Subject: Spot-welding robots for our body shops

We weld car bodies under contract in several plants. We run the robots ourselves and pay for every repair. We need a floor-standing six-axis spot-welding robot with a servo C gun, on a base that lets us move it between lines. We would take 300 a year. It is a middle-priced machine for us: price counts, but a stopped line costs more.

The tool flange must carry 210 kg, gun included, at 2.4 m from the swing axis, with the gun hanging down and clear of the floor. We need 330° of swing. The three main axes should reach 90°/s and the wrist axes 120°/s. The gun must return to a taught spot within 0.2 mm. If the power fails, the arm must stay where it is.

The gun should press with 3.5 kN, open 120 mm and reach 250 mm in from a panel's edge. It welds at about 10 kA, 10 % of the time.

The base may take 0.85 m square of floor; connections may overhang it. The whole machine must stay under 1.5 t. Our truck's forks are 140 mm wide and 50 mm thick, and can be set close together. We anchor with M20 studs.

Other tools must fit, so the flange is ISO 9409-1-125-6-M10. The electrodes take our 20 mm caps to ISO 5821. Servo amplifiers (400 V) and weld timer (500 V, 1,000 Hz) stand in our own cabinets. Cooling water comes at 4 bar.

The halls are dry, but there is weld spatter, and hoses do leak. Two fitters must be able to change any motor in the cell without taking the arm apart.

## Design

**What 210 kg does at 2.4 m**

The gun hangs about 1.63 m below the wrist centre, so the wrist must stay high. I put the shoulder 312 mm in front of the swing axis and 880 mm above the floor. The lower arm is 1,075 mm long, and the forearm reaches 1,280 mm ahead of the elbow and 225 mm above it. With the lower arm leaning 50° forward and the forearm level, the wrist is at 312 + 823 + 1,280 = 2,415 mm. It is then 1,796 mm up, and the gun clears the floor by about 170 mm.

In that pose the load puts 210 × 9.81 × 2.10 = 4.3 kN·m on the shoulder. I estimate another 4.6 kN·m from the arm itself, so 8.9 in all. Stretched fully, at 76° and 2,655 mm, the estimate is 10.1 kN·m.

A parallelogram would keep the 28 kg elbow motor down on the turret. It saves only 28 × 9.81 × 0.82 = 0.2 kN·m, adds bearings to maintain and limits how far the forearm folds back. I put the motor on the elbow axis.

**Holding up the shoulder**

A 30 N·m motor through a 215:1 reducer gives 30 × 215 × 0.85 = 5.5 kN·m, and the reducer is rated at 4.9. Something must carry the rest.

A counterweight 0.6 m behind the shoulder would need 4,500 / (9.81 × 0.6 × sin 50°), about 1,000 kg. That breaks the 1.5 t limit. A gas spring is lighter but loses pressure, and this owner pays for recharging. I choose three nested steel springs in a can behind the arm, with rates of 35 + 27 + 16 = 78 N/mm. They pull with 19 kN when the arm is upright and 33 kN at 76°.

At 50° they give 26.3 kN × 0.172 m = 4.5 kN·m and leave 4.4 for the drive. At 76° they give 33 × 0.179 = 5.9 and leave 4.2.

The can hangs between two horns of the turret. Half the pull acts on the outer horn, 242 mm above the plate: 16.5 × 0.242 = 4.0 kN·m. Two 24 mm ribs under the can tie that horn to the inner horn and the cheek.

**Six motors, two sizes**

Shoulder and elbow share one motor and one reducer type, which keeps the owner's spares few. At 4,000 rpm the ratio of 215 allows 112°/s; I set 105 and 110.

The swing uses the same motor. A 24-tooth pinion, a 104-tooth gear and a 37:1 hollow reducer make 160:1, good for 4.1 kN·m and 150°/s; I set 120. Gravity does not load this axis. With an estimated inertia of 2,100 kg·m², the 11 kN·m peak reaches full speed in 2.09 × 2,100 / 11,000 = 0.4 s. A solid reducer would force the cables round the outside and cost swing, so they rise through an 88 mm bore.

The wrist axes use 12 N·m motors. Roll and bend have 140:1, which gives 1.43 kN·m against the reducers' 1.36. The full load's centre may therefore lie 1,360 / (210 × 9.81) = 0.66 m from the wrist centre, less a little for the fork's own weight. The last axis has 96:1 and is rated at 735 N·m, which allows 0.36 m off its axis.

**Driving the wrist from behind the elbow**

Motors out at the wrist would add 3 × 12.4 × 9.81 × 1.1 = 0.4 kN·m to the elbow. I stand them beside the elbow axis and drive through three concentric shafts in the forearm.

The innermost is an 18 mm bar with a free span of about 0.9 m, and it starts to whirl near 2,600 rpm. A 2:1 spur pair at its root keeps it at 1,765 rpm when the last axis turns at 220°/s.

Bevel pairs take the drive round the corners. Our shop has no bevel generator, so their teeth are straight and milled gap by gap. They will be louder than spiral teeth. The roll reducer must be hollow and only 180 mm across, so it is built to order. That spare will have a long lead time.

**A gun that carries 10 kA**

A transformer on the floor would need cables for 10 kA along the arm. With its 26 kg on the gun, the supply heats its cables like only 63 A.

The fixed arm is 50 mm thick 7075 aluminium, with an upright leg 137 mm deep. At 4 kN that leg sees only about 10 MPa and the 79 mm deep beam below it about 22, but together they still open the tips by about 0.6 mm. Stiffness sets their depth. The arm carries the welding current, so laminate spacers, pads, a pin and dowels separate it from the side plates. The dowels stand 116 mm apart and take the electrodes' moment: 4 kN × 0.262 m / 0.116 m = 9 kN each. They are 20 mm laminate and cross 45 mm of spacer on each side; whether they stand that weld after weld has to be worked out before release.

**Making 300 a year**

Foot, turret, lower arm and balancer can are sand-cast ductile iron. Elbow housing, forearm, wrist body and fork are sand-cast A356 aluminium, because the shoulder has to carry every kilogram there. Welded housings would need many plates and seams round the bearing seats. Permanent moulds for large cored pieces would hardly pay at this volume. Sand asks for draft, rounded edges and machining stock on the seats.

Most covers, boxes and brackets are laser-cut steel, many of them folded. Spur gears are hobbed from 16MnCr5 and case-hardened. Motors, reducers, bearings, transformer and gun actuator are bought.

**A base that must be anchored**

The base is welded S235 with four pads milled level after welding. Its side skirts have fork openings 62 mm high and 167 mm wide at the top. At full stretch the arm and load make about 1,200 kg·m about the swing axis. The weight resists with only 1,415 × 0.372 = 526 kg·m, so the robot tips unless its eight M20 anchors are set.

**Cables and water**

Through the swing axis the power cores lie loose in sleeves, so that the twist spreads over 0.48 m. At 185° each way that is 385° a metre; how long the cores last is to be tested. Both bundles pass under the balancer and climb the lower arm in block clamps. The gun's bundle then runs outside the forearm, where it can be replaced without opening a gear case. In the supply box at the foot, the water joints have a drained cell below the 500 V terminals.

**Assembly and service**

The build runs upwards: base, foot, swing reducer, turret, shoulder, lower arm, balancer, elbow, then forearm and wrist from the bench, gun and cables. The balancer is closed under a press. Jack screws under its lid take the preload when its pins are drawn.

Each arm motor comes off with four screws and two plugs; those of swing and shoulder have a guard to remove first. Every gear room has a grease inlet and an outlet, and every axis has pin holes for resetting zero.

**Check against the brief**

- 210 kg at 2.4 m, gun hanging: met, with 4.4 of 4.9 kN·m at the shoulder. There are two weak spots. A load centre 0.4 m ahead of the wrist adds 0.8 kN·m; the shoulder reducer is then over its rating and the elbow, at about 4.8, just inside. With the arm fully back, I estimate 4.86 at the shoulder, too near 4.9 for an estimate. Before release the arm's masses have to be worked out, and a load diagram must rule out what exceeds the rating, or the shoulder needs a stronger reducer.
- Swing: met, 370°. Only the controller limits it; the castings are tapped for hard stops, but none are fitted. Stops must be fitted to every robot and leave at least 330°. At full stretch load and arm each add about 250 kg·m² to the 2,100, so the blow is ½ × 2,600 × 2.09² = 5.7 kJ. Whether castings and screws stand it has to be worked out.
- Speeds: the ratios give 105°/s or more on the main axes and 140°/s or more on the wrist. Lifting the full load at full speed takes 4.4 × 1.83 / 0.85 = 9.5 kW from a 4.5 kW motor, so this works only in bursts. The motor's heating over a welding cycle has to be worked out, then tested.
- 0.2 mm return: to be tested.
- Power failure: met for an arm at rest. The shoulder and elbow brakes each hold 35 × 215 = 7.5 kN·m against a rated 4.9, those of roll and bend 14 × 140 = 2.0 against 1.36, and the last axis's 14 × 96 = 1.3 against 0.74. How far a moving arm runs on is to be tested.
- Gun: met, with 4 kN, 147 mm opening and 291 mm throat, provided that the fixed arm's laminate dowels prove strong enough.
- 10 kA at 10 %: heats like 3.2 kA, or 6 A/mm² in the uncooled copper link. To be tested.
- Floor space: met, 764 mm square; supply box and rear hood overhang.
- Mass: met, 1,303 kg, partly estimated.
- Forks and anchors: not met. Each fits alone, but not both at once. Four of the eight studs stand in the forks' path, two of them under the supply box, and must come out before the truck can lift the base. On forks set so close the robot could tip off the truck. All eight studs must move to lugs outside the front and rear skirts, within the 0.85 m, so that the fork openings can stand wider apart. The lugs' hold at full stretch has to be worked out, and stability on forks set wider is to be tested.
- Flange, caps and supplies: met, with six M10 on a 125 mm circle round an 80 mm pilot, 1:10 tapers for the 20 mm caps, and inlets for 400 V, 500 V and water; water flow at 4 bar to be tested.
- Spatter and leaks: to be tested.
- Motor change: not met yet. The six arm motors come off with the arm whole, and the heaviest is 28 kg, but the arm must be propped first, because the brake leaves with the motor. A prop that bolts to the castings at any arm angle must come with the robot; its strength and reach have to be worked out. For a wrist motor the gun must be slung as well, or it swings down. The gun's motor comes off with its whole actuator. Four dowels hold that between the side plates, and plain ones would stay in until a plate came off. These have M5 pulling threads and are drawn from outside. With its eight screws, the shunt's two, two plugs and two hoses off as well, the actuator slides out and both plates stay on.
- Price: not costed.

The model below doesn't have these changes yet. I won't release it before the swing stops, the new studs and fork openings and the arm prop are in.

design.py (build123d, millimetres) builds the pieces and their assembly, and ends with product, the parts list, where each made piece names the folder of its shop programs. Its other words: bodies: what moves as one, the first standing still; joins: how the copies of a body hold; joints: a tree, each at 0 in the pose drawn; stops: copies that meet at the end of a range; loops: pins that close a linkage; couples: gears, screws, belts and cables; springs: their two ends; order: each copy with the way it comes from, and how far; show: about six seconds of the product at work; stands: false if it is held, hung or bolted down; mounted: what a wall, door or bench holds; yearly: how many are made in a year; spec: the ratings, loads, sizes and flows of such a product; drives: what moves each axis; tools: tool points with their payload; harnesses: wires and cables with their ends, holds and runs, cut to length. Part 1 of 5:

FILE: design.py
"""Six-axis spot-welding robot of the 210 kg class, with a servo C gun, on its transport base."""

import math
from bisect import bisect
from contextlib import contextmanager
from functools import cache
from itertools import accumulate
from typing import NamedTuple

from build123d import *


# ---------------------------------------------------------------- axes and pose
SOLE = 160  # the foot's sole above the floor
FOOT_HEIGHT = 238  # sole to the seat of the J1 reducer
J1_HEIGHT = 108  # that seat to the turret
SHOULDER_OUT, SHOULDER_UP = 312, 374
LOWER_ARM, ELBOW_OFFSET, FOREARM, HAND = 1075, 225, 1280, 235
SWING, LEAN, DIP, TURN = 20, 5, 6, -35  # J1; lower arm back from upright; forearm below level; J6
DRAFT = 1.1
PLAY = 0.04  # off the diameter of pilots and slip fits
PRESS = 0.012  # off the seats of bearings, bushes and keys, and onto ground journals
GASKET, SQUEEZED = 1, 0.8

BASE = Rot(0, 0, SWING)
FOOT = BASE * Pos(0, 0, SOLE)
TURRET = Pos(0, 0, SOLE + FOOT_HEIGHT + J1_HEIGHT)
ARM = TURRET * Pos(0, -SHOULDER_OUT, SHOULDER_UP) * Rot(-LEAN, 0, 0)
ELBOW = ARM * Pos(0, 0, LOWER_ARM) * Rot(LEAN + DIP, 0, 0)
WRIST = ELBOW * Pos(0, -FOREARM, ELBOW_OFFSET)
FORK = WRIST * Rot(-DIP, 0, 0)
GUN = FORK * Pos(0, 0, -HAND) * Rot(0, 0, TURN)

# ---------------------------------------------------------------- features
WAY = {"+X": Vector(1, 0, 0), "-X": Vector(-1, 0, 0), "+Y": Vector(0, 1, 0), "-Y": Vector(0, -1, 0), "+Z": Vector(0, 0, 1), "-Z": Vector(0, 0, -1)}
PITCH = {3: 0.5, 4: 0.7, 5: 0.8, 6: 1, 8: 1.25, 10: 1.5, 12: 1.75, 14: 2, 16: 2, 20: 2.5, 24: 3}
CLEARANCE = {3: 3.4, 4: 4.5, 5: 5.5, 6: 6.6, 8: 9, 10: 11, 12: 13.5, 14: 15.5, 16: 17.5, 20: 22}
HEAD = {3: (5.5, 2.5), 4: (7, 3), 5: (8.5, 4), 6: (10, 5), 8: (13, 6), 10: (16, 8), 12: (18, 10), 14: (21, 12), 16: (24, 14), 20: (30, 17)}  # ISO 4762: across, key
CUT = Mode.SUBTRACT


def on(way, at=(0, 0, 0), x=None):
    """The plane through at that faces way."""
    return Plane(at, WAY[x or ("+Y" if way[1] == "X" else "+X")], WAY[way])


def ring(radius, count, way="+Z", at=(0, 0, 0), start=0):
    """Points on a bolt circle: evenly spaced, or at the listed angles."""
    angles = count if isinstance(count, tuple) else [start + 360 * k / count for k in range(count)]
    return [on(way, at).from_local_coords((radius * math.cos(math.radians(a)), radius * math.sin(math.radians(a)))) for a in angles]


def four(u, v, way="+Z", at=(0, 0, 0)):
    return [on(way, at).from_local_coords((a, b)) for a, b in ((u, v), (-u, v), (-u, -v), (u, -v))]


def oblong(u0, u1, v0, v1, radius=0):
    return [(u0, v0, radius), (u1, v0, radius), (u1, v1, radius), (u0, v1, radius)]


def outline(corners):
    """A face from corners (u, v) or (u, v, radius)."""
    stops = []
    for before, corner, after in zip([corners[-1], *corners], corners, [*corners[1:], corners[0]]):
        here, radius = Vector(*corner[:2]), corner[2] if len(corner) > 2 else 0
        if not radius:
            stops.append([here])
            continue
        back, forth = (Vector(*before[:2]) - here).normalized(), (Vector(*after[:2]) - here).normalized()
        half = math.radians(back.get_angle(forth)) / 2
        crown = here + (back + forth).normalized() * (radius / math.sin(half) - radius)
        stops.append([here + back * (radius / math.tan(half)), crown, here + forth * (radius / math.tan(half))])
    edges = []
    for stop, following in zip(stops, [*stops[1:], stops[0]]):
        if len(stop) == 3:
            edges.append(Edge.make_three_point_arc(*stop))
        if (following[0] - stop[-1]).length > 1e-6:
            edges.append(Edge.make_line(stop[-1], following[0]))
    face = Face(Wire(edges))
    return face if face.normal_at().Z > 0 else -face


def across(axis, at):
    """The sketch plane square to an axis; its coordinates are the two other axes in order."""
    return {"X": Plane.YZ.offset(at), "Y": Plane.XZ.offset(-at), "Z": Plane.XY.offset(at)}[axis]


def prism(corners, axis, start, end, taper=0, mode=Mode.ADD):
    """Extrudes an outline along X, Y or Z."""
    with BuildSketch(across(axis, start)) as sketch:
        add(outline(corners) if isinstance(corners, list) else corners)
    way, face = WAY[("+" if end > start else "-") + axis], sketch.sketch.face()
    return extrude(face if face.normal_at().dot(way) > 0 else -face, abs(end - start), dir=way, taper=taper, mode=mode)


def turned(profile, way="+Z", at=(0, 0, 0), mode=Mode.ADD):
    """Revolves corners (r, z) about the axis through at."""
    plane = on(way, at)
    with BuildSketch(Plane(plane.origin, plane.x_dir, -plane.y_dir)) as sketch:
        add(outline(profile))
    return revolve(sketch.sketch, Axis(plane.origin, plane.z_dir), mode=mode)


def steps(start, outside, inside=None, edge=0.5):
    """A turned profile from (diameter, up to z) steps, with its outer corners chamfered as lead-ins."""
    def side(lengths):
        ends = [start, *(z for _, z in lengths)]
        return [(d / 2, z) for (d, _), pair in zip(lengths, zip(ends, ends[1:])) for z in pair]

    corners, profile = side(outside) + side(inside or [(0, outside[-1][1])])[::-1], []
    for before, corner, after in zip([corners[-1], *corners], corners, [*corners[1:], corners[0]]):
        back, forth = Vector(before) - Vector(corner), Vector(after) - Vector(corner)
        if edge and corner[0] and forth.cross(back).Z > 0 and min(back.length, forth.length) > 2 * edge:
            profile += [tuple(Vector(corner) + way.normalized() * edge)[:2] for way in (back, forth)]
        else:
            profile.append(corner)
    return profile


def wedge(axis, start, end, pull, parting=0, reach=1500):
    """The room between two faces across axis that lean in from the parting by the draft."""
    lean = (short := min(reach, 20 * (end - start))) * math.tan(math.radians(DRAFT))
    corners = [(start, parting), (start + lean, parting - short), (end - lean, parting - short), (end, parting), (end - lean, parting + short), (start + lean, parting + short)]
    with BuildPart(mode=Mode.PRIVATE) as part:
        prism(corners if axis < pull else [c[::-1] for c in corners], next(a for a in "XYZ" if a not in (axis, pull)), -reach, reach)
    return part.part


def lump(shape, axis, start, end, pull, edge=0, parting=0):
    """A cast boss or barrel that lies along the parting: its ends have draft and rounded edges."""
    with BuildPart(mode=Mode.PRIVATE) as part:
        prism(shape, axis, start - 1, end + 1)
        add(wedge(axis, start, end, pull, parting), mode=Mode.INTERSECT)
        if edge:
            rims = [e for f in part.faces() if abs(f.normal_at().dot(WAY["+" + axis])) > 0.9 for e in f.edges()]
            fillet([e for e in rims if rims.count(e) == 1], edge)
    return add(part.part)


def disc(radius, u=0, v=0):
    return Pos(u, v) * Face(Wire.make_circle(radius))


def pear(big, small, apart):
    """Two circles and their tangents; the small one lies below the big one."""
    sine = (big - small) / apart
    a, b = Vector(big * math.sqrt(1 - sine**2), -big * sine), Vector(small * math.sqrt(1 - sine**2), -apart - small * sine)
    left_a, left_b = Vector(-a.X, a.Y), Vector(-b.X, b.Y)
    return Face(Wire([Edge.make_three_point_arc(a, (0, big), left_a), Edge.make_line(left_a, left_b), Edge.make_three_point_arc(left_b, (0, -apart - small), b), Edge.make_line(b, a)]))


class Holes(NamedTuple):
    """Holes from their mouths, which face way. kind: drill, tap, ream, pin (reamed down to the drill's point) or flat (counterbore, spot face)."""
    spots: list
    way: str
    d: float
    depth: float
    kind: str = "drill"
    through: bool = True


class Bore(NamedTuple):
    """A round seat from the middle of its floor, open toward way. cored: the diameter that is open already; lead: chamfer."""
    at: tuple
    way: str
    d: float
    depth: float
    cored: float = 0
    lead: float = 0


class Groove(NamedTuple):
    """A groove in a bore that is open toward way, from the middle of its deeper flank."""
    at: tuple
    way: str
    d: float
    width: float
    bore: float


class Flat(NamedTuple):
    """A milled face at level, open toward way; with walls it is a pocket or a keyway."""
    shape: object
    way: str
    level: float
    depth: float
    walls: bool = False


class Bolts(NamedTuple):
    """Screws of one size: where their heads bear, the way the heads face, the thickness they clamp, and that of their washers."""
    size: int
    length: int
    grip: float
    way: str
    spots: list
    washer: float = 0

    def at(self, depth):
        return [Vector(p) - WAY[self.way] * depth for p in self.spots]

    def moved(self, way, at):
        """The same screws, drawn along z, on the plane through at that faces way."""
        facing = way if self.way == "+Z" else {"+": "-", "-": "+"}[way[0]] + way[1]
        return self._replace(way=facing, spots=[on(way, at).from_local_coords(Vector(p)) for p in self.spots])

    def clear(self):
        return Holes(self.spots, self.way, CLEARANCE[self.size], self.grip)

    def sunk(self, depth):
        return Holes(self.at(-depth), self.way, HEAD[self.size][0] + 2, depth, "flat", False)

    def tapped(self, through=0):
        depth = through or math.ceil(self.length - self.grip - self.washer + 1.5 * PITCH[self.size])
        return Holes(self.at(self.grip), self.way, self.size, depth, "tap", bool(through))


def reverse(hole):
    """The same through holes, drilled from their other end."""
    return hole._replace(spots=[Vector(p) - WAY[hole.way] * hole.depth for p in hole.spots], way={"+": "-", "-": "+"}[hole.way[0]] + hole.way[1])


def dowel_holes(spots, way, d=10, depth=11):
    return Holes(spots, way, d, depth, "ream", False)


def zero_hole(at, way):
    """One on each side of an axis: a gauge with two pins drops into both when the axis stands at zero"""
    return Holes([Vector(at) + WAY[way]], way, 6, 8, "pin", False)


def grease_port(at, way, wall):
    """Every gear room has two, so that new grease pushes the old out"""
    return Holes([Vector(at) + WAY[way]], way, 10, wall + 1, "tap")


def threads(*holes):
    return [{"male": False, "d": h.d, "pitch": PITCH[h.d], "from": list(p), "to": list(Vector(p) - WAY[h.way] * h.depth)} for h in holes if h.kind == "tap" for p in h.spots]


def stud(d, start, end, pitch=None, male=True):
    return [{"male": male, "d": d, "pitch": pitch or PITCH[d], "from": list(start), "to": list(end)}]


def machine(*cuts):
    """Cuts faces, seats and holes into the piece in hand."""
    for cut in cuts:
        if isinstance(cut, Flat):
            prism(cut.shape, cut.way[1], cut.level, cut.level + cut.depth * int(cut.way[0] + "1"), mode=CUT)
        elif isinstance(cut, Bore):
            r = cut.d / 2
            mouth = [(r, cut.depth - cut.lead), (r + cut.lead, cut.depth)] if cut.lead else [(r, cut.depth)]
            turned([(0, 0), (r, 0), *mouth, (0, cut.depth)], cut.way, cut.at, CUT)
        elif isinstance(cut, Groove):
            turned(oblong(0, cut.d / 2, 0, cut.width), cut.way, cut.at, CUT)
        elif cut.kind == "pin":
            for at in cut.spots:
                turned([(0, -cut.depth - 0.3 * cut.d), (cut.d / 2, -cut.depth), (cut.d / 2, 0), (0, 0)], cut.way, at, CUT)
        else:
            with Locations(*(on(cut.way, p) for p in cut.spots)):
                Cylinder(cut.d / 2, cut.depth, align=(Align.CENTER, Align.CENTER, Align.MAX), mode=CUT)
                if cut.kind == "ream" and not cut.through:  # the drill goes deeper than the reamer
                    Cylinder((cut.d - 0.25) / 2, cut.depth + 1, align=(Align.CENTER, Align.CENTER, Align.MAX), mode=CUT)
                if cut.kind == "tap" and not cut.through:  # the tap drill goes two pitches deeper
                    Cylinder((cut.d - PITCH[cut.d]) / 2, cut.depth + 2 * PITCH[cut.d], align=(Align.CENTER, Align.CENTER, Align.MAX), mode=CUT)


class Sheet(NamedTuple):
    """Sheet bent along axis. path: the corners of one face; the metal lies to its left. The inside radius is 1.5 thicknesses."""
    path: list
    thick: float
    axis: str
    start: float
    end: float


def bend(sheet):
    points = [Vector(p) for p in sheet.path]
    ways = [(b - a).normalized() for a, b in zip(points, points[1:])]
    near, far, inside = [], [], 1.5 * sheet.thick
    for point, before, after in zip(points, [ways[0], *ways], [*ways, ways[-1]]):
        left, turn = Vector(0, 0, 1).cross(before + after) / (1 + before.dot(after)), before.cross(after).Z
        radii = (0, 0) if abs(turn) < 1e-9 else (inside + sheet.thick, inside)[:: 1 if turn > 0 else -1]
        near.append((*tuple(point)[:2], radii[0]))
        far.append((*tuple(point + left * sheet.thick)[:2], radii[1]))
    prism(near + far[::-1], sheet.axis, sheet.start, sheet.end)


# ---------------------------------------------------------------- gear teeth and keys
KEYS = {15: (5, 3, 2.3), 24: (8, 4, 3.3), 30: (8, 3, 2.3), 32: (10, 5, 3.3), 45: (8, 3, 2.3)}  # shaft: width, depth in shaft, depth in hub (DIN 6885; the low form in tubes)
BACKLASH = 0.06  # of the module
PRESSURE = math.radians(20)


class Gear(NamedTuple):
    """A spur gear: its turned blank, where its teeth lie, and the shaft that it is keyed to."""
    module: float
    teeth: int
    start: float
    end: float
    blank: list
    shaft: int = 0
    holes: tuple = ()


def half_tooth(module, teeth, radius):
    """Half the angle that an involute tooth takes up at this radius."""
    pitch = module * teeth / 2
    roll = math.acos(min(1, pitch * math.cos(PRESSURE) / radius))
    return (math.pi / 2 - BACKLASH) * module / 2 / pitch + math.tan(PRESSURE) - PRESSURE - math.tan(roll) + roll


def tooth_gaps(module, teeth):
    """All that the hob takes off, as one ring."""
    pitch, edges = module * teeth / 2, []
    root, tip = pitch - 1.25 * module, pitch + 1.1 * module
    foot = max(root, pitch * math.cos(PRESSURE))
    for k in range(teeth):
        def flank(radius, side, tooth=k):
            angle = 2 * math.pi * tooth / teeth + side * half_tooth(module, teeth, radius)
            return Vector(radius * math.cos(angle), radius * math.sin(angle))

        for side in (-1, 1):
            edges.append(Edge.make_three_point_arc(*(flank(r, side) for r in (foot, (foot + tip) / 2, tip))))
            if foot > root:
                edges.append(Edge.make_line(flank(root, side), flank(foot, side)))
        edges += [Edge.make_line(flank(tip, -1), flank(tip, 1)), Edge.make_line(flank(root, 1), flank(root, -1, k + 1))]
    return Face(Wire.make_circle(tip + 1), [Wire(edges)])


def hub_keyway(shaft, start, end):
    width, _, depth = KEYS[shaft]
    prism(oblong(0, shaft / 2 + depth, -width / 2, width / 2), "Z", start, end, mode=CUT)


def shaft_keyway(shaft, start, end):
    width, depth, _ = KEYS[shaft]
    half = (width - PRESS) / 2
    return Flat(oblong(-half, half, start, end, half), "+X", shaft / 2 - depth, depth + 1, True)


def fitted_key(shaft, start, end):
    """The key that a bought unit's shaft comes with."""
    width, _, depth = KEYS[shaft]
    prism(oblong(-width / 2, width / 2, start, end, width / 2), "X", 0, shaft / 2 + depth - 0.3)


def spur_gear(gear):
    with BuildPart() as part:
        turned(gear.blank)
        prism(tooth_gaps(gear.module, gear.teeth), "Z", gear.start, gear.end, mode=CUT)
        if gear.shaft:
            hub_keyway(gear.shaft, min(z for _, z in gear.blank), max(z for _, z in gear.blank))
        machine(*gear.holes)
    return part.part


class Mitre(NamedTuple):
    """A straight mitre gear with its apex at the origin. back: its profile from behind the teeth to the bore."""
    module: float
    teeth: int
    face: float
    shaft: int
    back: list
    cuts: tuple = ()


def on_cone(gear, height, inner=False):
    """(r, z) of a point so high over the pitch cone, at the outer or the inner end of the teeth."""
    pitch = gear.module * gear.teeth / 2
    shrink = 1 - inner * gear.face / (pitch * math.sqrt(2))
    return (pitch + height / math.sqrt(2)) * shrink, (pitch - height / math.sqrt(2)) * shrink


def mitre_blank(gear):
    front, heel = on_cone(gear, -1.5 * gear.module, True), on_cone(gear, -1.5 * gear.module)
    return [(gear.back[-1][0], front[1]), front, on_cone(gear, 0.8 * gear.module, True), on_cone(gear, 0.8 * gear.module), heel, (gear.back[0][0], heel[1]), *gear.back]


def mitre_gap(gear):
    """Corners of the gap between two teeth at their outer end; its flanks run straight to the apex."""
    virtual, side = gear.teeth * math.sqrt(2), []
    for height in (1.2, 0.6, 0, -0.6, -1.2):
        radius = gear.module * (virtual / 2 + height)
        angle = math.pi / virtual - half_tooth(gear.module, virtual, radius)
        r, z = on_cone(gear, radius * math.cos(angle) - gear.module * virtual / 2)
        side.append(Vector(r, radius * math.sin(angle), z))
    return side + [Vector(p.X, -p.Y, p.Z) for p in side[::-1]]


def mitre_gear(gear):
    gap = Solid.make_loft([Wire.make_polygon([p * size for p in mitre_gap(gear)]) for size in (0.65, 1.1)], ruled=True)
    with BuildPart() as part:
        turned(mitre_blank(gear))
        with PolarLocations(0, gear.teeth, start_angle=180 / gear.teeth):
            add(gap, mode=CUT)
        if gear.shaft:
            hub_keyway(gear.shaft, 0, max(z for _, z in gear.back) + 1)
        machine(*gear.cuts)
    return part.part


def round_piece(profile, *cuts):
    with BuildPart() as part:
        turned(profile)
        machine(*cuts)
    return part.part


# ---------------------------------------------------------------- flowing castings
def cast_section(z, x0, x1, y0, y1, fullness):
    """A rounded section across Z. Both halves lean in from the parting at y = 0."""
    middle, half, edges = (x0 + x1) / 2, (x1 - x0) / 2, []
    for high in (y1, y0):
        lean, turns = abs(high) * math.tan(math.radians(2.5)), [k * math.pi / 400 for k in range(401)]
        rise = [abs(math.sin(t)) ** (2 / fullness) if 0 < k < 400 else 0 for k, t in enumerate(turns)]
        fine = [Vector(middle + (half - lean * r) * math.copysign(abs(math.cos(t)) ** (2 / fullness), math.cos(t)), high * r, z) for t, r in zip(turns, rise)]
        run = [0, *accumulate((b - a).length for a, b in zip(fine, fine[1:]))]
        spots = [(bisect(run, s := run[-1] * k / 20) - 1, s) for k in range(1, 20)]
        points = [fine[0], *(fine[i] + (fine[i + 1] - fine[i]) * ((s - run[i]) / (run[i + 1] - run[i])) for i, s in spots), fine[-1]]
        ways = [Vector(-lean, way * high, 0).normalized() * (run[-1] / 20) for way in (1, -1)]
        edges.append(Edge.make_spline(points, ways, parameters=list(range(21)), scale=False))
    return Wire(edges)


def flowing(rows, wall=0, count=19):
    """A loft through rows (z, x0, x1, y0, y1, fullness), at even steps on curves that never overshoot them; with wall, the room inside."""
    rows = [(z, x0 + wall, x1 - wall, y0 + wall, y1 - wall, n) for z, x0, x1, y0, y1, n in rows]
    rates = [[(v - u) / (b[0] - a[0]) for u, v in zip(a, b)] for a, b in zip(rows, rows[1:])]
    slopes = [rates[0], *([2 * p * q / (p + q) if p * q > 0 else 0 for p, q in zip(a, b)] for a, b in zip(rates, rates[1:])), rates[-1]]
    sections = []
    for i in range(count):
        z = rows[0][0] + i * (rows[-1][0] - rows[0][0]) / (count - 1)
        k = min(bisect([r[0] for r in rows], z) - 1, len(rows) - 2)
        h = rows[k + 1][0] - rows[k][0]
        t = (z - rows[k][0]) / h
        blend = ((1 + 2 * t) * (1 - t) ** 2, t * t * (3 - 2 * t), t * (1 - t) ** 2 * h, t * t * (t - 1) * h)
        sections.append(cast_section(*(sum(w * v for w, v in zip(blend, values)) for values in zip(rows[k], rows[k + 1], slopes[k], slopes[k + 1]))))
    return Solid.make_loft(sections)


def round_ended(rows):
    """The loft, closed at both ends by turning half of the end section about the joint's axis."""
    skin = [f for f in flowing(rows).faces() if f.geom_type != GeomType.PLANE]
    skin += [Face.revolve(cast_section(*row).edges().sort_by(Axis.Y)[half], 180, Axis((0, 0, row[0]), (1, 0, 0))) for row, half in ((rows[0], 0), (rows[-1], 1))]
    return Solid(Shell(skin)).fix()


# ---------------------------------------------------------------- standard parts
def hexagon(flats):
    return [(flats / math.sqrt(3) * math.cos(k * math.pi / 3), flats / math.sqrt(3) * math.sin(k * math.pi / 3)) for k in range(6)]


def make_screw(size, length):
    """ISO 4762."""
    head, key = HEAD[size]
    with BuildPart() as part:
        turned([(0, -length), (size / 2 - 0.6, -length), (size / 2, 0.6 - length), (size / 2, 0), (head / 2, 0), (head / 2, 0.9 * size), (0.44 * head, size), (0, size)])
        prism(hexagon(key), "Z", 0.45 * size, size, mode=CUT)
    return part.part


def make_set_screw(size, length):
    """ISO 4026."""
    with BuildPart() as part:
        turned([(0, -length), (size / 2 - 0.6, -length), (size / 2, 0.6 - length), (size / 2, 0), (0, 0)])
        prism(hexagon(size / 2), "Z", -0.4 * length, 0, mode=CUT)
    return part.part


def make_piston_nut():
    """ISO 4032 M24."""
    with BuildPart() as part:
        prism(hexagon(36), "Z", 0, 21.5)
        turned([(12, 0), (18, 0), (21, 2.4), (21, 19.1), (18, 21.5), (12, 21.5)], mode=Mode.INTERSECT)
    return part.part


def make_ring(bore, outside, width, edge=0):
    """A washer, bush or standoff."""
    return round_piece(steps(0, [(outside, width)], [(bore, width)], edge))


BEARINGS = {"6006": (30, 55, 13), "6009": (45, 75, 16), "6302": (15, 42, 13), "6817": (85, 110, 13), "6911": (55, 80, 13), "30202": (15, 35, 11.75), "32905": (25, 42, 12)}
CUPS = {"30202": 10, "32905": 9}  # width of a taper roller bearing's outer ring
SHIM, SHIMS = 0.5, {15: 21, 25: 35, 55: 68}  # DIN 988: thickness; bore and outside


def make_bearing_ring(name, inner):
    bore, outside, width = BEARINGS[name]
    parting, cup = bore + 0.32 * (outside - bore), width - CUPS.get(name, width)
    rib = [((bore + outside) / 2, cup - 0.02)] if cup else []
    return round_piece(steps(0, [*rib, (parting, width)], [(bore, width)], 0) if inner else steps(cup, [(outside, width)], [(parting + 0.1, width)], 0.3))


CIRCLIPS = {75: (78, 5), 80: (83.5, 6)}  # bore: its DIN 472 groove, and the clip's radial wall
CLIP_THICK, CLIP_GAP, CLIP_GROOVE = 2.5, 16, 2.65


def make_circlip(bore):
    """Of even section, without lugs."""
    groove, wall = CIRCLIPS[bore]
    with BuildPart() as part:
        turned(oblong(groove / 2 - wall, groove / 2, 0, CLIP_THICK))
        prism(oblong(0, groove, -CLIP_GAP / 2, CLIP_GAP / 2), "Z", 0, CLIP_THICK, mode=CUT)
    return part.part


def circlip_groove(at, way, bore):
    """Its clip keeps a locating bearing on its shoulder when the warm aluminium lets go of it"""
    return Groove(at, way, CIRCLIPS[bore][0], CLIP_GROOVE, bore)


def make_o_ring(bore):
    with BuildPart() as part:
        Torus(bore / 2 + 1.5, 1.5)
    return part.part


def o_ring_groove(bore, face, way=1):
    """For a 3 mm cord, squeezed by a fifth."""
    turned(oblong(bore / 2 - 0.3, bore / 2 + 3.6, *sorted((face, face - 2.4 * way))), mode=CUT)


def pilot_groove(pilot, middle):
    """Round a pilot, for a 3 mm cord, squeezed by a sixth."""
    return pilot - 5, middle - 2.075, middle + 2.075  # bottom diameter, from, to


def grooved(profile, grooves, *cuts):
    with BuildPart() as part:
        turned(profile)
        for bottom, start, end in grooves:
            turned(oblong(bottom / 2, bottom / 2 + 3, start, end), mode=CUT)
        machine(*cuts)
    return part.part


def make_lip_seal(shaft, seat, width):
    """DIN 3760 A."""
    lip, rim = shaft / 2, seat / 2 + 0.1
    return round_piece([(lip + 1, 0), (rim, 0), (rim, width), (rim - 3, width), (rim - 3, 2), (lip + 3, 2), (lip + 2, width - 1), (lip, width - 2), (lip, width - 3)])


PRESS_NUTS = {4: (5.4, 7.9), 5: (6.4, 8.7)}  # thread: hole in the sheet, body


def make_press_nut(size):
    hole, body = PRESS_NUTS[size]
    return round_piece(steps(0, [(hole + 0.08, 3), (body, 5)], [(size, 5)], 0))


def nut_seats(bolts):
    return Holes(bolts.at(bolts.grip), bolts.way, PRESS_NUTS[bolts.size][0], 3)


def make_key(width, length):
    """DIN 6885 A, 5 high."""
    with BuildPart() as part:
        prism(oblong(-width / 2, width / 2, 0, length, width / 2), "X", 0, 5)
    return part.part


# In the outer ends of the gun's pins, so that they can be drawn while the side plates stay on
PIN_THREADS = {"Small dowel": Holes([(0, 0, 20)], "+Z", 5, 8, "tap", False), "Diamond pin 8": Holes([(0, 0, 0)], "-Z", 5, 8, "tap", False)}


def make_dowel(d, *cuts):
    """ISO 2338 m6, or ISO 8735 with a pulling thread; 20 long."""
    return round_piece(steps(0, [(d + PRESS, 20)], edge=1), *cuts)


def make_diamond_pin(d, *cuts):
    """A dowel whose upper half bears on two lands only, and so is free along x"""
    land, half = 0.75, (d - PLAY) / 2
    with BuildPart() as part:
        prism([(land, half), (-land, half), (-0.7 * half, 0), (-land, -half), (land, -half), (0.7 * half, 0)], "Z", 10, 20)
        turned(steps(9, [(2 * half, 20)]), mode=Mode.INTERSECT)
        turned(steps(0, [(d + 2 * PRESS, 10)], edge=0))
        chamfer(part.edges().sort_by(Axis.Z)[0], 1)
        machine(*cuts)
    return part.part


def make_grease_plug():
    with BuildPart() as part:
        turned(steps(-8, [(10, 0), (14, 3)]))
        prism(hexagon(5), "Z", -2, 3, mode=CUT)
    return part.part


def make_eye_bolt():
    """DIN 580 M20."""
    with BuildPart() as part:
        turned(steps(-26, [(20, 0), (40, 12)]))
        with Locations(on("+X", (0, 0, 37))):
            Torus(28, 8)
    return part.part


def make_buffer():
    return round_piece([(0, -19), (8, -19), (8, 0), (20, 0), (19, 20, 4), (0, 20)])


CLAMP_HEIGHT, CLAMP_PITCH, SADDLE, CONDUIT, WIDE_CONDUIT = 56, 56, 8, 42, 44
MIDDLE, BOTH_SIDES = (0,), (-CLAMP_PITCH / 2, CLAMP_PITCH / 2)


def make_clamp(*bores):
    half, ways, screws = (54, BOTH_SIDES, MIDDLE) if bores[1:] else (40, MIDDLE, BOTH_SIDES)
    with BuildPart() as part:
        prism(oblong(-half, half, 0, CLAMP_HEIGHT, 4), "X", -15, 15)
        for y, bore in zip(ways, bores):
            machine(Holes([(15, y, CLAMP_HEIGHT / 2)], "+X", bore, 30))
            prism(oblong(-8, 8, CLAMP_HEIGHT, CLAMP_HEIGHT + SADDLE), "Y", y - 6, y + 6)
            prism(oblong(-4, 4, CLAMP_HEIGHT + SADDLE - 6, CLAMP_HEIGHT + SADDLE - 3), "Y", y - 6, y + 6, mode=CUT)
        machine(Holes([(0, y, CLAMP_HEIGHT) for y in screws], "+Z", CLEARANCE[6], CLAMP_HEIGHT))
    return part.part


class Clamp(NamedTuple):
    """Where a block clamp stands, the way the cables run through it, and its bores."""
    at: tuple
    way: str
    along: str
    bores: tuple = (CONDUIT, CONDUIT)

    def plane(self):
        return on(self.way, self.at, self.along)

    def bolts(self):
        return Bolts(6, 65, CLAMP_HEIGHT, self.way, [self.plane().from_local_coords((0, y, CLAMP_HEIGHT)) for y in (MIDDLE if self.bores[1:] else BOTH_SIDES)])


WASHERS = {6: (6.4, 12, 1.6), 10: (10.5, 20, 2), 12: (13, 24, 2.5), 16: (17, 28, 2.5)}  # ISO 7089, and ISO 7092 for M16, all 300 HV: bore, outside, thickness
SEAL_WASHERS = {6: (6.7, 10, 1)}
PLUGS = {23: (28, 12, 26, 55), 12: (15, 9, 16, 32)}  # thread: body, how far it goes on, height and length of the angled outlet


def make_angled_plug(thread):
    body, goes_on, high, long = PLUGS[thread]
    with BuildPart() as part:
        turned([(0, 0), (thread / 2, 0), (thread / 2, -goes_on), (body / 2, -goes_on), (body / 2, high + body / 2, body / 4), (0, high + body / 2)])
        turned(steps(0, [(0.8 * body, 0.7 * long), (0.95 * body, long)]), "+X", (0, 0, high))
    return part.part


def make_panel_fitting(thread, wall, outside, bore=0):
    """A bulkhead socket or coupling without its lock nut; the wall lies from z = 0 down."""
    with BuildPart() as part:
        turned(steps(-wall - 14, [(thread, 0), (thread + 8, 4), (thread, outside - 12), (thread + 2, outside)], [(bore, outside - 12), (0.7 * thread, outside)]))
    return part.part


THROAT, COLLET = 7, 33  # of the fittings for 12 mm hose; how far the push-in end of a coupling reaches into its box


def make_water_coupling():
    """A bulkhead coupling with its stop cock, drawn open, and an elbow for the plant's hose."""
    with BuildPart() as part:
        turned(steps(-COLLET, [(20, -17), (23, 0), (31, 4), (20, 132)]))
        for start, end in ((12, 24), (48, 88)):
            prism(hexagon(26), "Z", start, end)
        turned(steps(0, [(10, 20)]), "+Y", (0, 0, 68))
        prism(oblong(-3, 3, 50, 86, 2), "Y", 19, 30)
        turned(steps(0, [(18, 18), (22, 32)]), "-Y", (0, 0, 120))
        machine(Holes([(0, 0, -COLLET)], "-Z", THROAT, COLLET + 126), Holes([(0, -32, 120)], "-Y", 10, 32))
    return part.part


def make_lock_nut(thread):
    with BuildPart() as part:
        prism(hexagon(thread + 6), "Z", 0, 5)
        machine(Holes([(0, 0, 5)], "+Z", thread, 5))
    return part.part


HOSES = {8: (6, 10), 12: (9, 16)}  # outside: bore, and the stud of its push-in fitting


def make_hose_fitting(hose):
    bore, thread = HOSES[hose]
    with BuildPart() as part:
        turned(steps(-7, [(thread, 0), (hose + 5, 20)]))
        prism(hexagon(thread + 4), "Z", 0, 8)
        machine(Holes([(0, 0, 20)], "+Z", min(bore, THROAT), 27))
    return part.part


# ---------------------------------------------------------------- servo motors: the flange at z = 0, the shaft toward +z, the sockets toward +x
class Motor(NamedTuple):
    name: str
    square: int
    corner: int
    pilot: float
    circle: int
    screw: int
    flange: int
    shaft: int
    shaft_length: int
    stator: int  # where stator, brake and encoder end
    brake: int
    encoder: int
    o_ring: int

    def bolts(self):
        return Bolts(self.screw, 35 if self.screw == 12 else 25, self.flange, "-Z", ring(self.circle / 2, 4, at=(0, 0, -self.flange), start=45))

    def end_hole(self):
        return Holes([(0, 0, self.shaft_length)], "+Z", 8, 22, "tap", False)

    def power(self):
        return Vector(self.square / 2 + 20, 0, 22 - self.stator)

    def signal(self):
        return Vector(58, 0, 20 - self.encoder)


LARGE = Motor("Large motor", 174, 47, 114.3, 200, 12, 17, 32, 79, 195, 250, 300, 120)
SMALL = Motor("Small motor", 130, 38, 110, 145, 8, 13, 24, 58, 155, 200, 245, 115)


def motor_section(motor, less=0):
    half, flat = motor.square / 2 - less, motor.square / 2 - motor.corner
    return [(u, v, 6) for u, v in ((half, flat), (flat, half), (-flat, half), (-half, flat), (-half, -flat), (-flat, -half), (flat, -half), (half, -flat))]


def make_stator(motor):
    half, flat, socket = motor.square / 2, motor.square / 2 - motor.corner, motor.power()
    with BuildPart() as part:
        prism(oblong(-half, half, -half, half, 16), "Z", -motor.flange, 0)
        prism(motor_section(motor), "Z", -motor.stator, -motor.flange)
        with Locations((0, 0, -motor.stator / 2 + 8)), PolarLocations(half, 4), GridLocations(1, 2 * flat - 16, 1, 2):
            Box(6, 5, motor.stator - 80, mode=CUT)  # flutes
        prism(disc((motor.pilot - PLAY) / 2), "Z", 0, 5)
        prism(oblong(-15, 15, socket.Z - 15, socket.Z + 15, 3), "X", half, half + 6)
        prism(disc(11.5, 0, socket.Z), "X", half, socket.X)
        turned(steps(-motor.stator, [(motor.shaft + 0.1, 15 - motor.stator), (half + 1, -25), (motor.shaft + 8.1, 5)], edge=0), mode=CUT)
        o_ring_groove(motor.o_ring, 0)
        machine(motor.bolts().clear())
    return part.part


def make_rotor(motor):
    """Shaft with magnets, brake disc and code disc"""
    with BuildPart() as part:
        turned(steps(22 - motor.encoder, [(50, 24 - motor.encoder), (12, 18 - motor.brake), (0.6 * motor.square, 26 - motor.brake), (motor.shaft, 16 - motor.stator), (motor.square / 2, -26), (motor.shaft + 8, 8), (motor.shaft, motor.shaft_length)]))
        fitted_key(motor.shaft, 14, motor.shaft_length - 4)
        machine(motor.end_hole())
    return part.part


def make_brake(motor):
    with BuildPart() as part:
        prism(motor_section(motor, 2), "Z", -motor.brake, -motor.stator)
        chamfer(part.edges().group_by(Axis.Z)[0], 4)
        turned(steps(-motor.brake, [(14, 17.7 - motor.brake), (0.6 * motor.square + 2, 26.3 - motor.brake), (motor.shaft + 2, -motor.stator)], edge=0), mode=CUT)
    return part.part


def make_encoder(motor):
    with BuildPart() as part:
        turned([(0, -motor.encoder), (44, -motor.encoder, 10), (47, -motor.brake - 8), (53, -motor.brake - 8), (53, -motor.brake), (30, -motor.brake), (30, 21 - motor.encoder), (0, 21 - motor.encoder)])
        prism(disc(6, 0, motor.signal().Z), "X", 40, motor.signal().X)
    return part.part


def motor_seat(motor, way, at, cored=0, deep=7):
    """Pilot and tapped holes for a motor whose shaft points along way."""
    bolts = motor.bolts().moved(way, at)
    return [Bore(Vector(at) + WAY[way] * deep, bolts.way, motor.pilot, deep, cored, 0.8), bolts.tapped()]


# ---------------------------------------------------------------- cycloidal reducers: the case's seat at z = 0, the output toward +z
J1_CASE = Bolts(14, 60, 35, "+Z", ring(217, 20, at=(0, 0, 35), start=9))
J1_OUTPUT = Bolts(16, 65, 40, "+Z", ring(178, (-66, -52, -38, 38, 52, 66, 80, 94, 150, 162, 174, 186, 198), at=(0, 0, 40)), WASHERS[16][2])  # from the turret's underside
J1_DOWEL = ring(178, (122,))[0]
J1_OUTLET = grease_port((-236, 0, 11), "-X", 78)
J1_PILOT, J1_FLANGE = 370, 404
J1_PLAY = 0.15  # on the large milled bores that take them
TUBE_BOLTS = Bolts(6, 20, 10, "-Z", ring(61, 4, start=45))
GEAR_BOLTS = Bolts(8, 25, 13, "+Z", ring(68, 6, at=(0, 0, 13)))
TUBE_FOOT, GEAR_SEAT = -22, J1_HEIGHT + 20
J1_SCREW_SEALS = Holes([p + Vector(0, 0, J1_HEIGHT) for p in J1_OUTPUT.at(J1_OUTPUT.grip)], "+Z", 25, 2.4, "flat", False)  # an O-ring round each screw keeps the grease in
J1_CARRIER_HOLES = [J1_OUTPUT.moved("+Z", (0, 0, J1_HEIGHT - J1_SCREW_SEALS.depth)).tapped(), J1_SCREW_SEALS, dowel_holes([J1_DOWEL + (0, 0, J1_HEIGHT)], "+Z"), TUBE_BOLTS.moved("+Z", (0, 0, TUBE_FOOT)).tapped()]
J1_INPUT_HOLES = GEAR_BOLTS.moved("+Z", (0, 0, GEAR_SEAT)).tapped()


def make_j1_case():
    """In every reducer the carrier's two main bearings straddle the case's pin ring"""
    with BuildPart() as part:
        turned(steps(-12, [(J1_PILOT - PLAY, 0), (472, 23), (400, 80)], [(320, 18), (296, 52), (320, 80)], 1))
        with BuildSketch(Plane.XY.offset(20)), PolarLocations(208, len(J1_CASE.spots), 180 / len(J1_CASE.spots)):
            SlotOverall(50, 32)  # a boss under each screw
        extrude(amount=J1_CASE.grip - 20)
        machine(J1_CASE.clear(), J1_OUTLET)
    return part.part


def make_j1_carrier():
    with BuildPart() as part:
        turned(steps(-12, [(319.9, 17.9), (295.9, 52.1), (319.9, 82), (J1_FLANGE - PLAY, J1_HEIGHT)], [(100, 20), (164, 60), (156, J1_HEIGHT)]))
        o_ring_groove(393, J1_HEIGHT)
        machine(*J1_CARRIER_HOLES)
    return part.part


def make_j1_input():
    return round_piece(steps(20.1, [(163.9, 59.9), (155.9, GEAR_SEAT), (116 - PLAY, GEAR_SEAT + 8)], [(106, GEAR_SEAT + 8)]), J1_INPUT_HOLES)


MAIN_PILOT, MAIN_FLANGE, MAIN_FACE, MAIN_MOTOR = 284, 230, 50, -99  # J2 and J3: case pilot, output pilot, output face, the motor's seat
MAIN_GROOVE = pilot_groove(MAIN_PILOT, -48)
MAIN_PORTS = [(0, 104, MAIN_MOTOR), (98, -48, MAIN_MOTOR)]  # grease goes in below the motor and comes out behind it
MAIN_CASE = Bolts(12, 45, 24, "+Z", ring(152, 16, at=(0, 0, 24), start=11.25))
MAIN_OUTPUT = Bolts(16, 55, 30, "+Z", ring(88, 12, at=(0, 0, MAIN_FACE + 30), start=15))


def make_main_case():
    return grooved(steps(-58, [(MAIN_PILOT - PLAY, 0), (325, 24)], [(244, -34), (224, 0), (244, 24)], 1), [MAIN_GROOVE], MAIN_CASE.clear())


def make_main_carrier():
    with BuildPart() as part:
        turned(steps(-56, [(243.9, -34.1), (223.9, 0.1), (243.9, 24), (MAIN_FLANGE - PLAY, MAIN_FACE)], [(50.1, -12), (32, 10), (0, MAIN_FACE)]))
        o_ring_groove(208, MAIN_FACE)
        machine(MAIN_OUTPUT.tapped())
    return part.part


def make_main_input():
    with BuildPart() as part:
        turned(steps(-91, [(50, -13), (30, 9.9)], [(LARGE.shaft, -18), (0, 9.9)], 1))
        hub_keyway(LARGE.shaft, -91, -18)
    return part.part


def main_seat(seat):
    """All that a housing takes for a J2 or J3 reducer, its lip seal, its grease plugs and its motor."""
    def at(z):
        return Vector(seat) + WAY["-X"] * z

    return [
        Bore(at(0), "-X", 332, 42, MAIN_PILOT - 10), Bore(at(-62), "-X", MAIN_PILOT, 62, MAIN_PILOT - 10, 1), MAIN_CASE.moved("-X", seat).tapped(),
        Bore(at(MAIN_MOTOR), "+X", 244, 16), *motor_seat(LARGE, "-X", at(MAIN_MOTOR)), Bore(at(-80), "+X", 72, 12, 0, 1), Bore(at(-60), "+X", 60, 20),
        Holes([on("-X", seat).from_local_coords(p) for p in MAIN_PORTS], "+X", 10, 37, "tap"),
    ]


J4_CASE = Bolts(8, 55, 40, "+Z", ring(82, 12, at=(0, 0, 40), start=15))
J4_OUTPUT = Bolts(10, 35, 18, "+Z", ring(63, 12, at=(0, 0, 68), start=15))
J4_PILOT, J4_FACE = 148, 50
J4_GROOVE = pilot_groove(J4_PILOT, -27)


def make_j4_case():
    return grooved(steps(-35, [(J4_PILOT - PLAY, 0), (180, 40)], [(124, -15), (114, 10), (140, 40)]), [J4_GROOVE], J4_CASE.clear())


def make_j4_carrier():
    with BuildPart() as part:
        turned(steps(-33, [(123.9, -15.1), (113.9, 10.1), (139.9, J4_FACE), (84 - PLAY, J4_FACE + 5)], [(58.1, -20), (62, 30), (40, J4_FACE + 5)]))
        o_ring_groove(95, J4_FACE)
        machine(J4_OUTPUT.tapped())
    return part.part


def make_j4_input():
    with BuildPart() as part:
        turned([(22.5, -70), (27.2, -70), (29, -65), (29, -19.9), (30.95, -19.9), (30.95, 29.9), (18, 29.9), (18, 0), (22.5, 0)])  # its tail runs in the forearm's lip seal
        hub_keyway(45, -70, 0)
    return part.part


J5_CASE = Bolts(8, 45, 26, "-Z", ring(103, 16, at=(0, 0, -26), start=11.25))  # through the cover too
J5_OUTPUT = Bolts(10, 70, 48, "-Z", ring(63, 12, at=(0, 0, 4), start=15))  # 22 of thread each; at 40 kN their friction holds 4500 N m
J5_PILOT, J5_FACE = 184, 52
J5_DOWEL = Vector(0, -63, J5_FACE)


def make_j5_case():
    with BuildPart() as part:
        turned(steps(-16, [(226, 0), (J5_PILOT - PLAY, 44)], [(20, -14), (156, 8), (146, 28), (156, 44)]))
        machine(Holes([p.rotate(Axis.Z, DIP) for p in J5_OUTPUT.at(-20)], "-Z", 24, 2))
        o_ring_groove(175, -16, -1)
        machine(J5_CASE.clear())
    return part.part


def make_j5_carrier():
    with BuildPart() as part:
        turned(steps(-13.9, [(155.9, 7.9), (145.9, 28.1), (155.9, J5_FACE), (84 - PLAY, J5_FACE + 3)], [(22, 0), (40, 44), (54, J5_FACE + 3)]))
        o_ring_groove(143, J5_FACE)
        machine(J5_OUTPUT.clear(), J5_OUTPUT.sunk(19), dowel_holes([J5_DOWEL], "+Z"))
    return part.part


def make_j5_input():
    with BuildPart() as part:
        turned(steps(-15.8, [(19.9, 0.1), (39.9, 47), (30, 84)]))
        fitted_key(30, 52, 80)
    return part.part


J6_CASE = Bolts(8, 45, 26, "+Z", ring(92, 12, at=(0, 0, 26), start=15))
J6_PILOT, J6_FACE = 156, 34
J6_GROOVE = pilot_groove(J6_PILOT, -12)
FLANGE_BOLTS = Bolts(10, 30, 16, "+Z", ring(53, 6, at=(0, 0, 16), start=15))  # from the tool flange's back
J6_DOWEL = ring(53, (45,))[0]
J6_CARRIER_HOLES = [FLANGE_BOLTS.moved("+Z", (0, 0, J6_FACE)).tapped(), dowel_holes([J6_DOWEL + (0, 0, J6_FACE)], "+Z")]


def make_j6_case():
    with BuildPart() as part:
        turned(steps(-20, [(J6_PILOT - PLAY, 0), (186, 16), (206, 26)], [(140, -6), (128, 12), (140, 26)]))
        turned(oblong(J6_GROOVE[0] / 2, J6_PILOT, *J6_GROOVE[1:]), mode=CUT)
        with Locations(*J6_CASE.at(13)):
            Cylinder(9, 26)
        machine(J6_CASE.clear())
    return part.part


def make_j6_carrier():
    return round_piece(steps(-18, [(139.9, -6.1), (127.9, 12.1), (139.9, J6_FACE), (60 - PLAY, J6_FACE + 5)], [(24, 15), (0, J6_FACE + 5)]), *J6_CARRIER_HOLES)


def make_j6_input():
    with BuildPart() as part:
        turned(steps(-46, [(15, -19), (23.9, 14.9)]))
        fitted_key(15, -45, -20)
    return part.part


# ---------------------------------------------------------------- transport base: MAG welded, painted after welding
BASE_HALF, SKIRT_HEIGHT, SKIRT, DECK, PAD_HALF, PAD_AT = 372, 112, 10, 20, 85, 265
PAD_PLATE, PAD_TOP = 30, SOLE - SKIRT_HEIGHT - DECK  # the pads are milled level after welding
ANCHORS = [(280, 205), (205, 280)]  # at each corner of the foot
FLOOR_BOLTS = [*four(157, 335), *four(335, 157)]  # M20 anchor studs pull the deck down on its skirts
FOOT_DOWEL = 225  # on the diagonal, at two corners
PAD_CUTS = [Flat(oblong(-PAD_HALF, PAD_HALF, -PAD_HALF, PAD_HALF), "+Z", PAD_TOP, PAD_PLATE - PAD_TOP), dowel_holes([(FOOT_DOWEL - PAD_AT, FOOT_DOWEL - PAD_AT, PAD_TOP)], "+Z")]
PAD_HOLES = Holes([(x - PAD_AT, y - PAD_AT, PAD_PLATE) for x, y in ANCHORS], "+Z", 20, PAD_PLATE, "tap")
DECK_HOLES = Holes([(BASE_HALF + 10, y, DECK / 2) for y in (265, 305)], "+X", 8, 14, "tap", False)  # for the plant's earth strap


def make_deck():
    with BuildPart() as part:
        with BuildSketch():
            RectangleRounded(2 * BASE_HALF + 20, 2 * BASE_HALF + 20, 10)
            Circle(220, mode=CUT)
            with Locations(*FLOOR_BOLTS):
                Circle(13, mode=CUT)
        extrude(amount=DECK)
        machine(DECK_HOLES)
    return part.part


def make_front_skirt():
    half = BASE_HALF - SKIRT
    with BuildPart() as part:
        prism([(-half, 0), (-195, 0), (-140, 64, 10), (140, 64, 10), (195, 0), (half, 0), (half, SKIRT_HEIGHT), (-half, SKIRT_HEIGHT)], "Z", 0, SKIRT)
    return part.part


def make_side_skirt():
    fork = [(28, 0), (28, 62, 6), (195, 62, 10), (238, 0)]
    with BuildPart() as part:
        prism([(-BASE_HALF, 0), *((-c[0], *c[1:]) for c in fork[::-1]), *fork, (BASE_HALF, 0), (BASE_HALF, SKIRT_HEIGHT), (-BASE_HALF, SKIRT_HEIGHT)], "Z", 0, SKIRT)
    return part.part


def pad_blank():
    with BuildPart() as part:
        prism(oblong(-PAD_HALF, PAD_HALF, -PAD_HALF, PAD_HALF, 8), "Z", 0, PAD_PLATE)
    return part.part


def make_pad():
    with BuildPart() as part:
        add(pad_blank())
        machine(PAD_HOLES, *PAD_CUTS)
    return part.part


# ---------------------------------------------------------------- foot, from its sole
FOOT_PARTING, FOOT_REAR, FOOT_SIDE, PORT_HEIGHT = 8, 450, 325, 78
QUARTERS = (0, 90, 180, 270)
FOOT_BOLTS = Bolts(20, 60, 33, "+Z", [Vector(x, y, 33).rotate(Axis.Z, a) for a in QUARTERS for x, y in ANCHORS])
EYES = four(262, 262, at=(0, 0, 33))
PANEL_BOLTS = Bolts(6, 12, 3, "+Y", [(x, FOOT_REAR + 3, z) for x in (-112, 112) for z in (45, 160, 275)])
SIDE_BOLTS = {way: Bolts(8, 16, 3, way, four(75, 38, way, WAY[way] * (FOOT_SIDE + 3) + Vector(0, 0, PORT_HEIGHT))) for way in ("+X", "-X")}
FOOT_CLAMPS = [Clamp((0, 155, 30), "+Z", "-Y", (30,)), Clamp((155, 0, 30), "+Z", "-X", (27,))]
FOOT_PAD = [(170, 170), (312, 170, 15), (312, 262, 30), (262, 312, 30), (170, 312, 15)]
CORNER_CUTS = [[*(Flat(oblong(x - 75, x + 75, side * 241 - 75, side * 241 + 75), "-Z", 0, 5) for x in (-241, 241)), Holes([p + Vector(0, 0, 4) for p in EYES if p.Y * side > 0], "+Z", 42, 4, "flat", False),
                dowel_holes([(side * FOOT_DOWEL, side * FOOT_DOWEL, 0)], "-Z"),
                *(holes._replace(spots=[p for p in holes.spots if p.Y * side > 0]) for holes in (FOOT_BOLTS.sunk(4), FOOT_BOLTS.clear()))] for side in (-1, 1)]  # in front, behind
EYE_HOLES, SHELF_HOLES = Holes(EYES, "+Z", 20, 33, "tap"), [c.bolts().tapped(22) for c in FOOT_CLAMPS]
FOOT_EARTH = Holes([(-75, 345, 30)], "+Z", 6, 22, "tap")
FOOT_STOP_HOLES = Holes([(x, 315, 295) for x in (-40, 40)], "+Z", 12, 14, "tap", False)  # for the block of the swing stop, which is still to come
FOOT_ZERO = zero_hole((240, 0, 229), "+X")
RATING_PLATES = {"Rating plate": (80, 64, 243), "Number plate": (80, 32, 187)}  # length, height, and the height of its middle
FOOT_CUTS = [
    Flat(disc(242), "+Z", FOOT_HEIGHT, 5), Bore((0, 0, FOOT_HEIGHT - 14), "+Z", J1_PILOT + J1_PLAY, 14, 356, 1), J1_CASE.moved("+Z", (0, 0, FOOT_HEIGHT)).tapped(),
    *(cut for way, side in (("+X", 1), ("-X", -1)) for cut in (
        Flat(oblong(-110, 110, 4, 145), way, side * FOOT_SIDE, 7), Bore((side * 300, 0, PORT_HEIGHT), way, 80, 25, 0, 1), SIDE_BOLTS[way].tapped(22))),
]

@cache
def foot_outside():
    with BuildPart() as corner:
        prism(FOOT_PAD, "Z", FOOT_PARTING, 36, 3)
        fillet(corner.edges().group_by(Axis.Z)[-1], 5)
        prism(FOOT_PAD, "Z", FOOT_PARTING, -4, 3)
    with BuildPart() as rib:
        prism([(200, 20), (346, 20), (340, 50, 40), (246, 215), (200, 215)], "Y", -15, 15)
        prism([(-14, 20), (14, 20), (8, 215), (-8, 215)], "X", 190, 350, mode=Mode.INTERSECT)
    with BuildPart() as box:
        prism(oblong(-135, 135, 150, 480, 20), "Z", FOOT_PARTING, 295, DRAFT)
        prism(oblong(-140, 140, 384, 480, 6), "Z", FOOT_PARTING, 295, DRAFT)  # the panel's flange
        prism([(140, 215), (262, 215, 20), (280, 300), (140, 300)], "X", -140, 140, mode=CUT)
        prism(oblong(-140, 140, 0, 300), "Y", FOOT_REAR, 490, mode=CUT)
    with BuildPart() as part:
        turned([(0, FOOT_PARTING), (300, FOOT_PARTING), (296, 60, 80), (243, 205, 80), (238, FOOT_HEIGHT + 4), (0, FOOT_HEIGHT + 4)])
        with PolarLocations(0, 4):
            add(corner.part)
        with PolarLocations(0, 4, start_angle=45):
            add(rib.part)
        add(box.part)
        prism(oblong(-FOOT_SIDE - 5.5, FOOT_SIDE + 5.5, -106, 106, 12), "Z", FOOT_PARTING, 142, DRAFT)
    return part.part


@cache
def foot_room():
    """Open below, above and behind, with two shelves for the cable clamps"""
    with BuildPart() as part:
        turned([(0, -10), (284, -10), (280, 57, 60), (230, 196, 10), (178, 196), (178, 250), (0, 250)])
        prism(oblong(-305, 305, -88, 88, 12), "Z", 30, 124)
        prism([(150, 30), (470, 30), (470, 272), (296, 272, 15), (282, 195, 15), (150, 195)], "X", -102, 102)
        prism(oblong(-48, 48, 140, 300, 10), "Z", FOOT_PARTING, 30, mode=CUT)
        prism(oblong(140, 300, -48, 48, 10), "Z", FOOT_PARTING, 30, mode=CUT)
    return part.part


def make_foot():
    with BuildPart() as part:
        add(foot_outside())
        add(foot_room(), mode=CUT)
        machine(*CORNER_CUTS[0], *CORNER_CUTS[1], *FOOT_CUTS, EYE_HOLES, PANEL_BOLTS.tapped(), *SHELF_HOLES, FOOT_EARTH, FOOT_STOP_HOLES, FOOT_ZERO)
    return part.part


def make_rating_plate(name):
    length, height, _ = RATING_PLATES[name]
    with BuildPart() as part:
        prism(oblong(-length / 2, length / 2, -height / 2, height / 2, 3), "Z", 0, 1)
    return part.part


PANEL = Sheet([(-132, FOOT_REAR + 32), (-132, FOOT_REAR), (132, FOOT_REAR), (132, FOOT_REAR + 32)], 3, "Z", 28, 284)
HOOD = Sheet([(135, 72), (135, 293), (-135, 293), (-135, 72)], 3, "Y", FOOT_REAR + 4, 665)
HOOD_BOLTS = [Bolts(5, 8, 3, way, [(x, FOOT_REAR + 22, z) for z in (92, 255)]) for way, x in (("+X", 135), ("-X", -135))]
INLETS = {"Motor": (-45, FOOT_REAR + 3, 106), "Signal": (45, FOOT_REAR + 3, 90)}  # from the controller
INLET_PITCH = {"Motor": 130, "Signal": 83}  # bulkhead housings of sizes 24 B and 10 B, both 32 across
INLET_BOLTS = {which: Bolts(4, 10, 4, "+Z", four(16, pitch / 2, at=(0, 0, 4))) for which, pitch in INLET_PITCH.items()}
BOARD_AT, BOARD_SIZE, BOARD_HOLES = (-25, FOOT_REAR - 7, 225), (120, 60), (55, 25)
BATTERY_AT = (68, FOOT_REAR + 3, 215)
EARTH_AT = (-80, FOOT_REAR + 3, 158)
BATTERY_BOLTS = Bolts(4, 10, 4, "+Z", [(0, v, 4) for v in (-48, 48)])


def make_connector_panel():
    with BuildPart() as part:
        bend(PANEL)
        for which, (x, y, z) in INLETS.items():
            half = INLET_PITCH[which] / 2 - 8.5
            prism(oblong(x - 18, x + 18, z - half, z + half, 3), "Y", y - 3, y, mode=CUT)
        machine(PANEL_BOLTS.clear(), Holes([BATTERY_AT], "+Y", 16, 3), *PANEL_HOLES)
    return part.part


PANEL_NUTS = [*(INLET_BOLTS[which].moved("+Y", at) for which, at in INLETS.items()), BATTERY_BOLTS.moved("+Y", BATTERY_AT), *HOOD_BOLTS]
PANEL_HOLES = [
    *map(nut_seats, PANEL_NUTS),
    Holes(four(*BOARD_HOLES, "+Y", Vector(BOARD_AT) + Vector(0, 10, 0)), "+Y", 4.2, 3), Holes([EARTH_AT], "+Y", 6, 3),
]


def make_hood():
    with BuildPart() as part:
        bend(HOOD)
        prism([(515, 30), (670, 30), (670, 185)], "X", -140, 140, mode=CUT)
        machine(*(b.clear() for b in HOOD_BOLTS))
    return part.part


def make_earth_stud(shank=6.08, start=0):
    """Pressed into a sheet or screwed into a casting; the lug lies between its collar and its nut."""
    with BuildPart() as part:
        turned(steps(start, [(shank, 3), (12, 8), (6, 18)], edge=0))
        with BuildSketch(Plane.XY.offset(9.2)):
            RegularPolygon(5, 6, major_radius=False)
        extrude(amount=5)
    return part.part


def make_inlet(which):
    half = INLET_PITCH[which] / 2
    with BuildPart() as part:
        prism(oblong(-22, 22, -half - 5.5, half + 5.5, 4), "Z", 0, 4)
        prism(oblong(-21, 21, 5.5 - half, half - 5.5, 4), "Z", 4, 29)
        prism(oblong(-17, 17, 9.5 - half, half - 9.5, 2), "Z", 0, 29, mode=CUT)
        machine(INLET_BOLTS[which].clear())
    return part.part


def make_inlet_insert(which):
    half = INLET_PITCH[which] / 2 - 9.5
    with BuildPart() as part:
        prism(oblong(-17, 17, -half, half, 2), "Z", -12, 22)
    return part.part


def make_battery_box():
    with BuildPart() as part:
        prism(oblong(-30, 30, -55, 55, 5), "Z", 0, 4)
        prism(oblong(-29, 29, -40, 40, 6), "Z", 4, 66)
        prism(disc(6), "Z", -6, 0)
        machine(BATTERY_BOLTS.clear())
    return part.part


def make_encoder_board():
    with BuildPart() as part:
        with BuildSketch():
            Rectangle(*BOARD_SIZE)
            with Locations(*four(*BOARD_HOLES)):
                Circle(1.6, mode=CUT)
        extrude(amount=1.6)
    return part.part


def make_side_cover():
    with BuildPart() as part:
        prism(oblong(-100, 100, PORT_HEIGHT - 60, PORT_HEIGHT + 60, 5), "X", -FOOT_SIDE - 3, -FOOT_SIDE)
        machine(SIDE_BOLTS["-X"].clear())
    return part.part


# The supply box is welded tight. The water's joints lie in a cell of their own, below the terminals, which drains to the outside.
BOX_HALF, BOX_END, BOX_OUT, BOX_LOW, BOX_HIGH, BOX_SHEET = 190, 95, 445, 11, 223, 3
BOX_RIM, BOX_FLOOR, BOX_ROOF = BOX_OUT - BOX_SHEET, BOX_LOW + BOX_SHEET, BOX_HIGH - BOX_SHEET
CELL_END, CELL_TOP, HINGE_LINE = -60, 136, 168
BOX_FACE = oblong(-BOX_HALF, BOX_END, BOX_LOW, BOX_HIGH, 2)
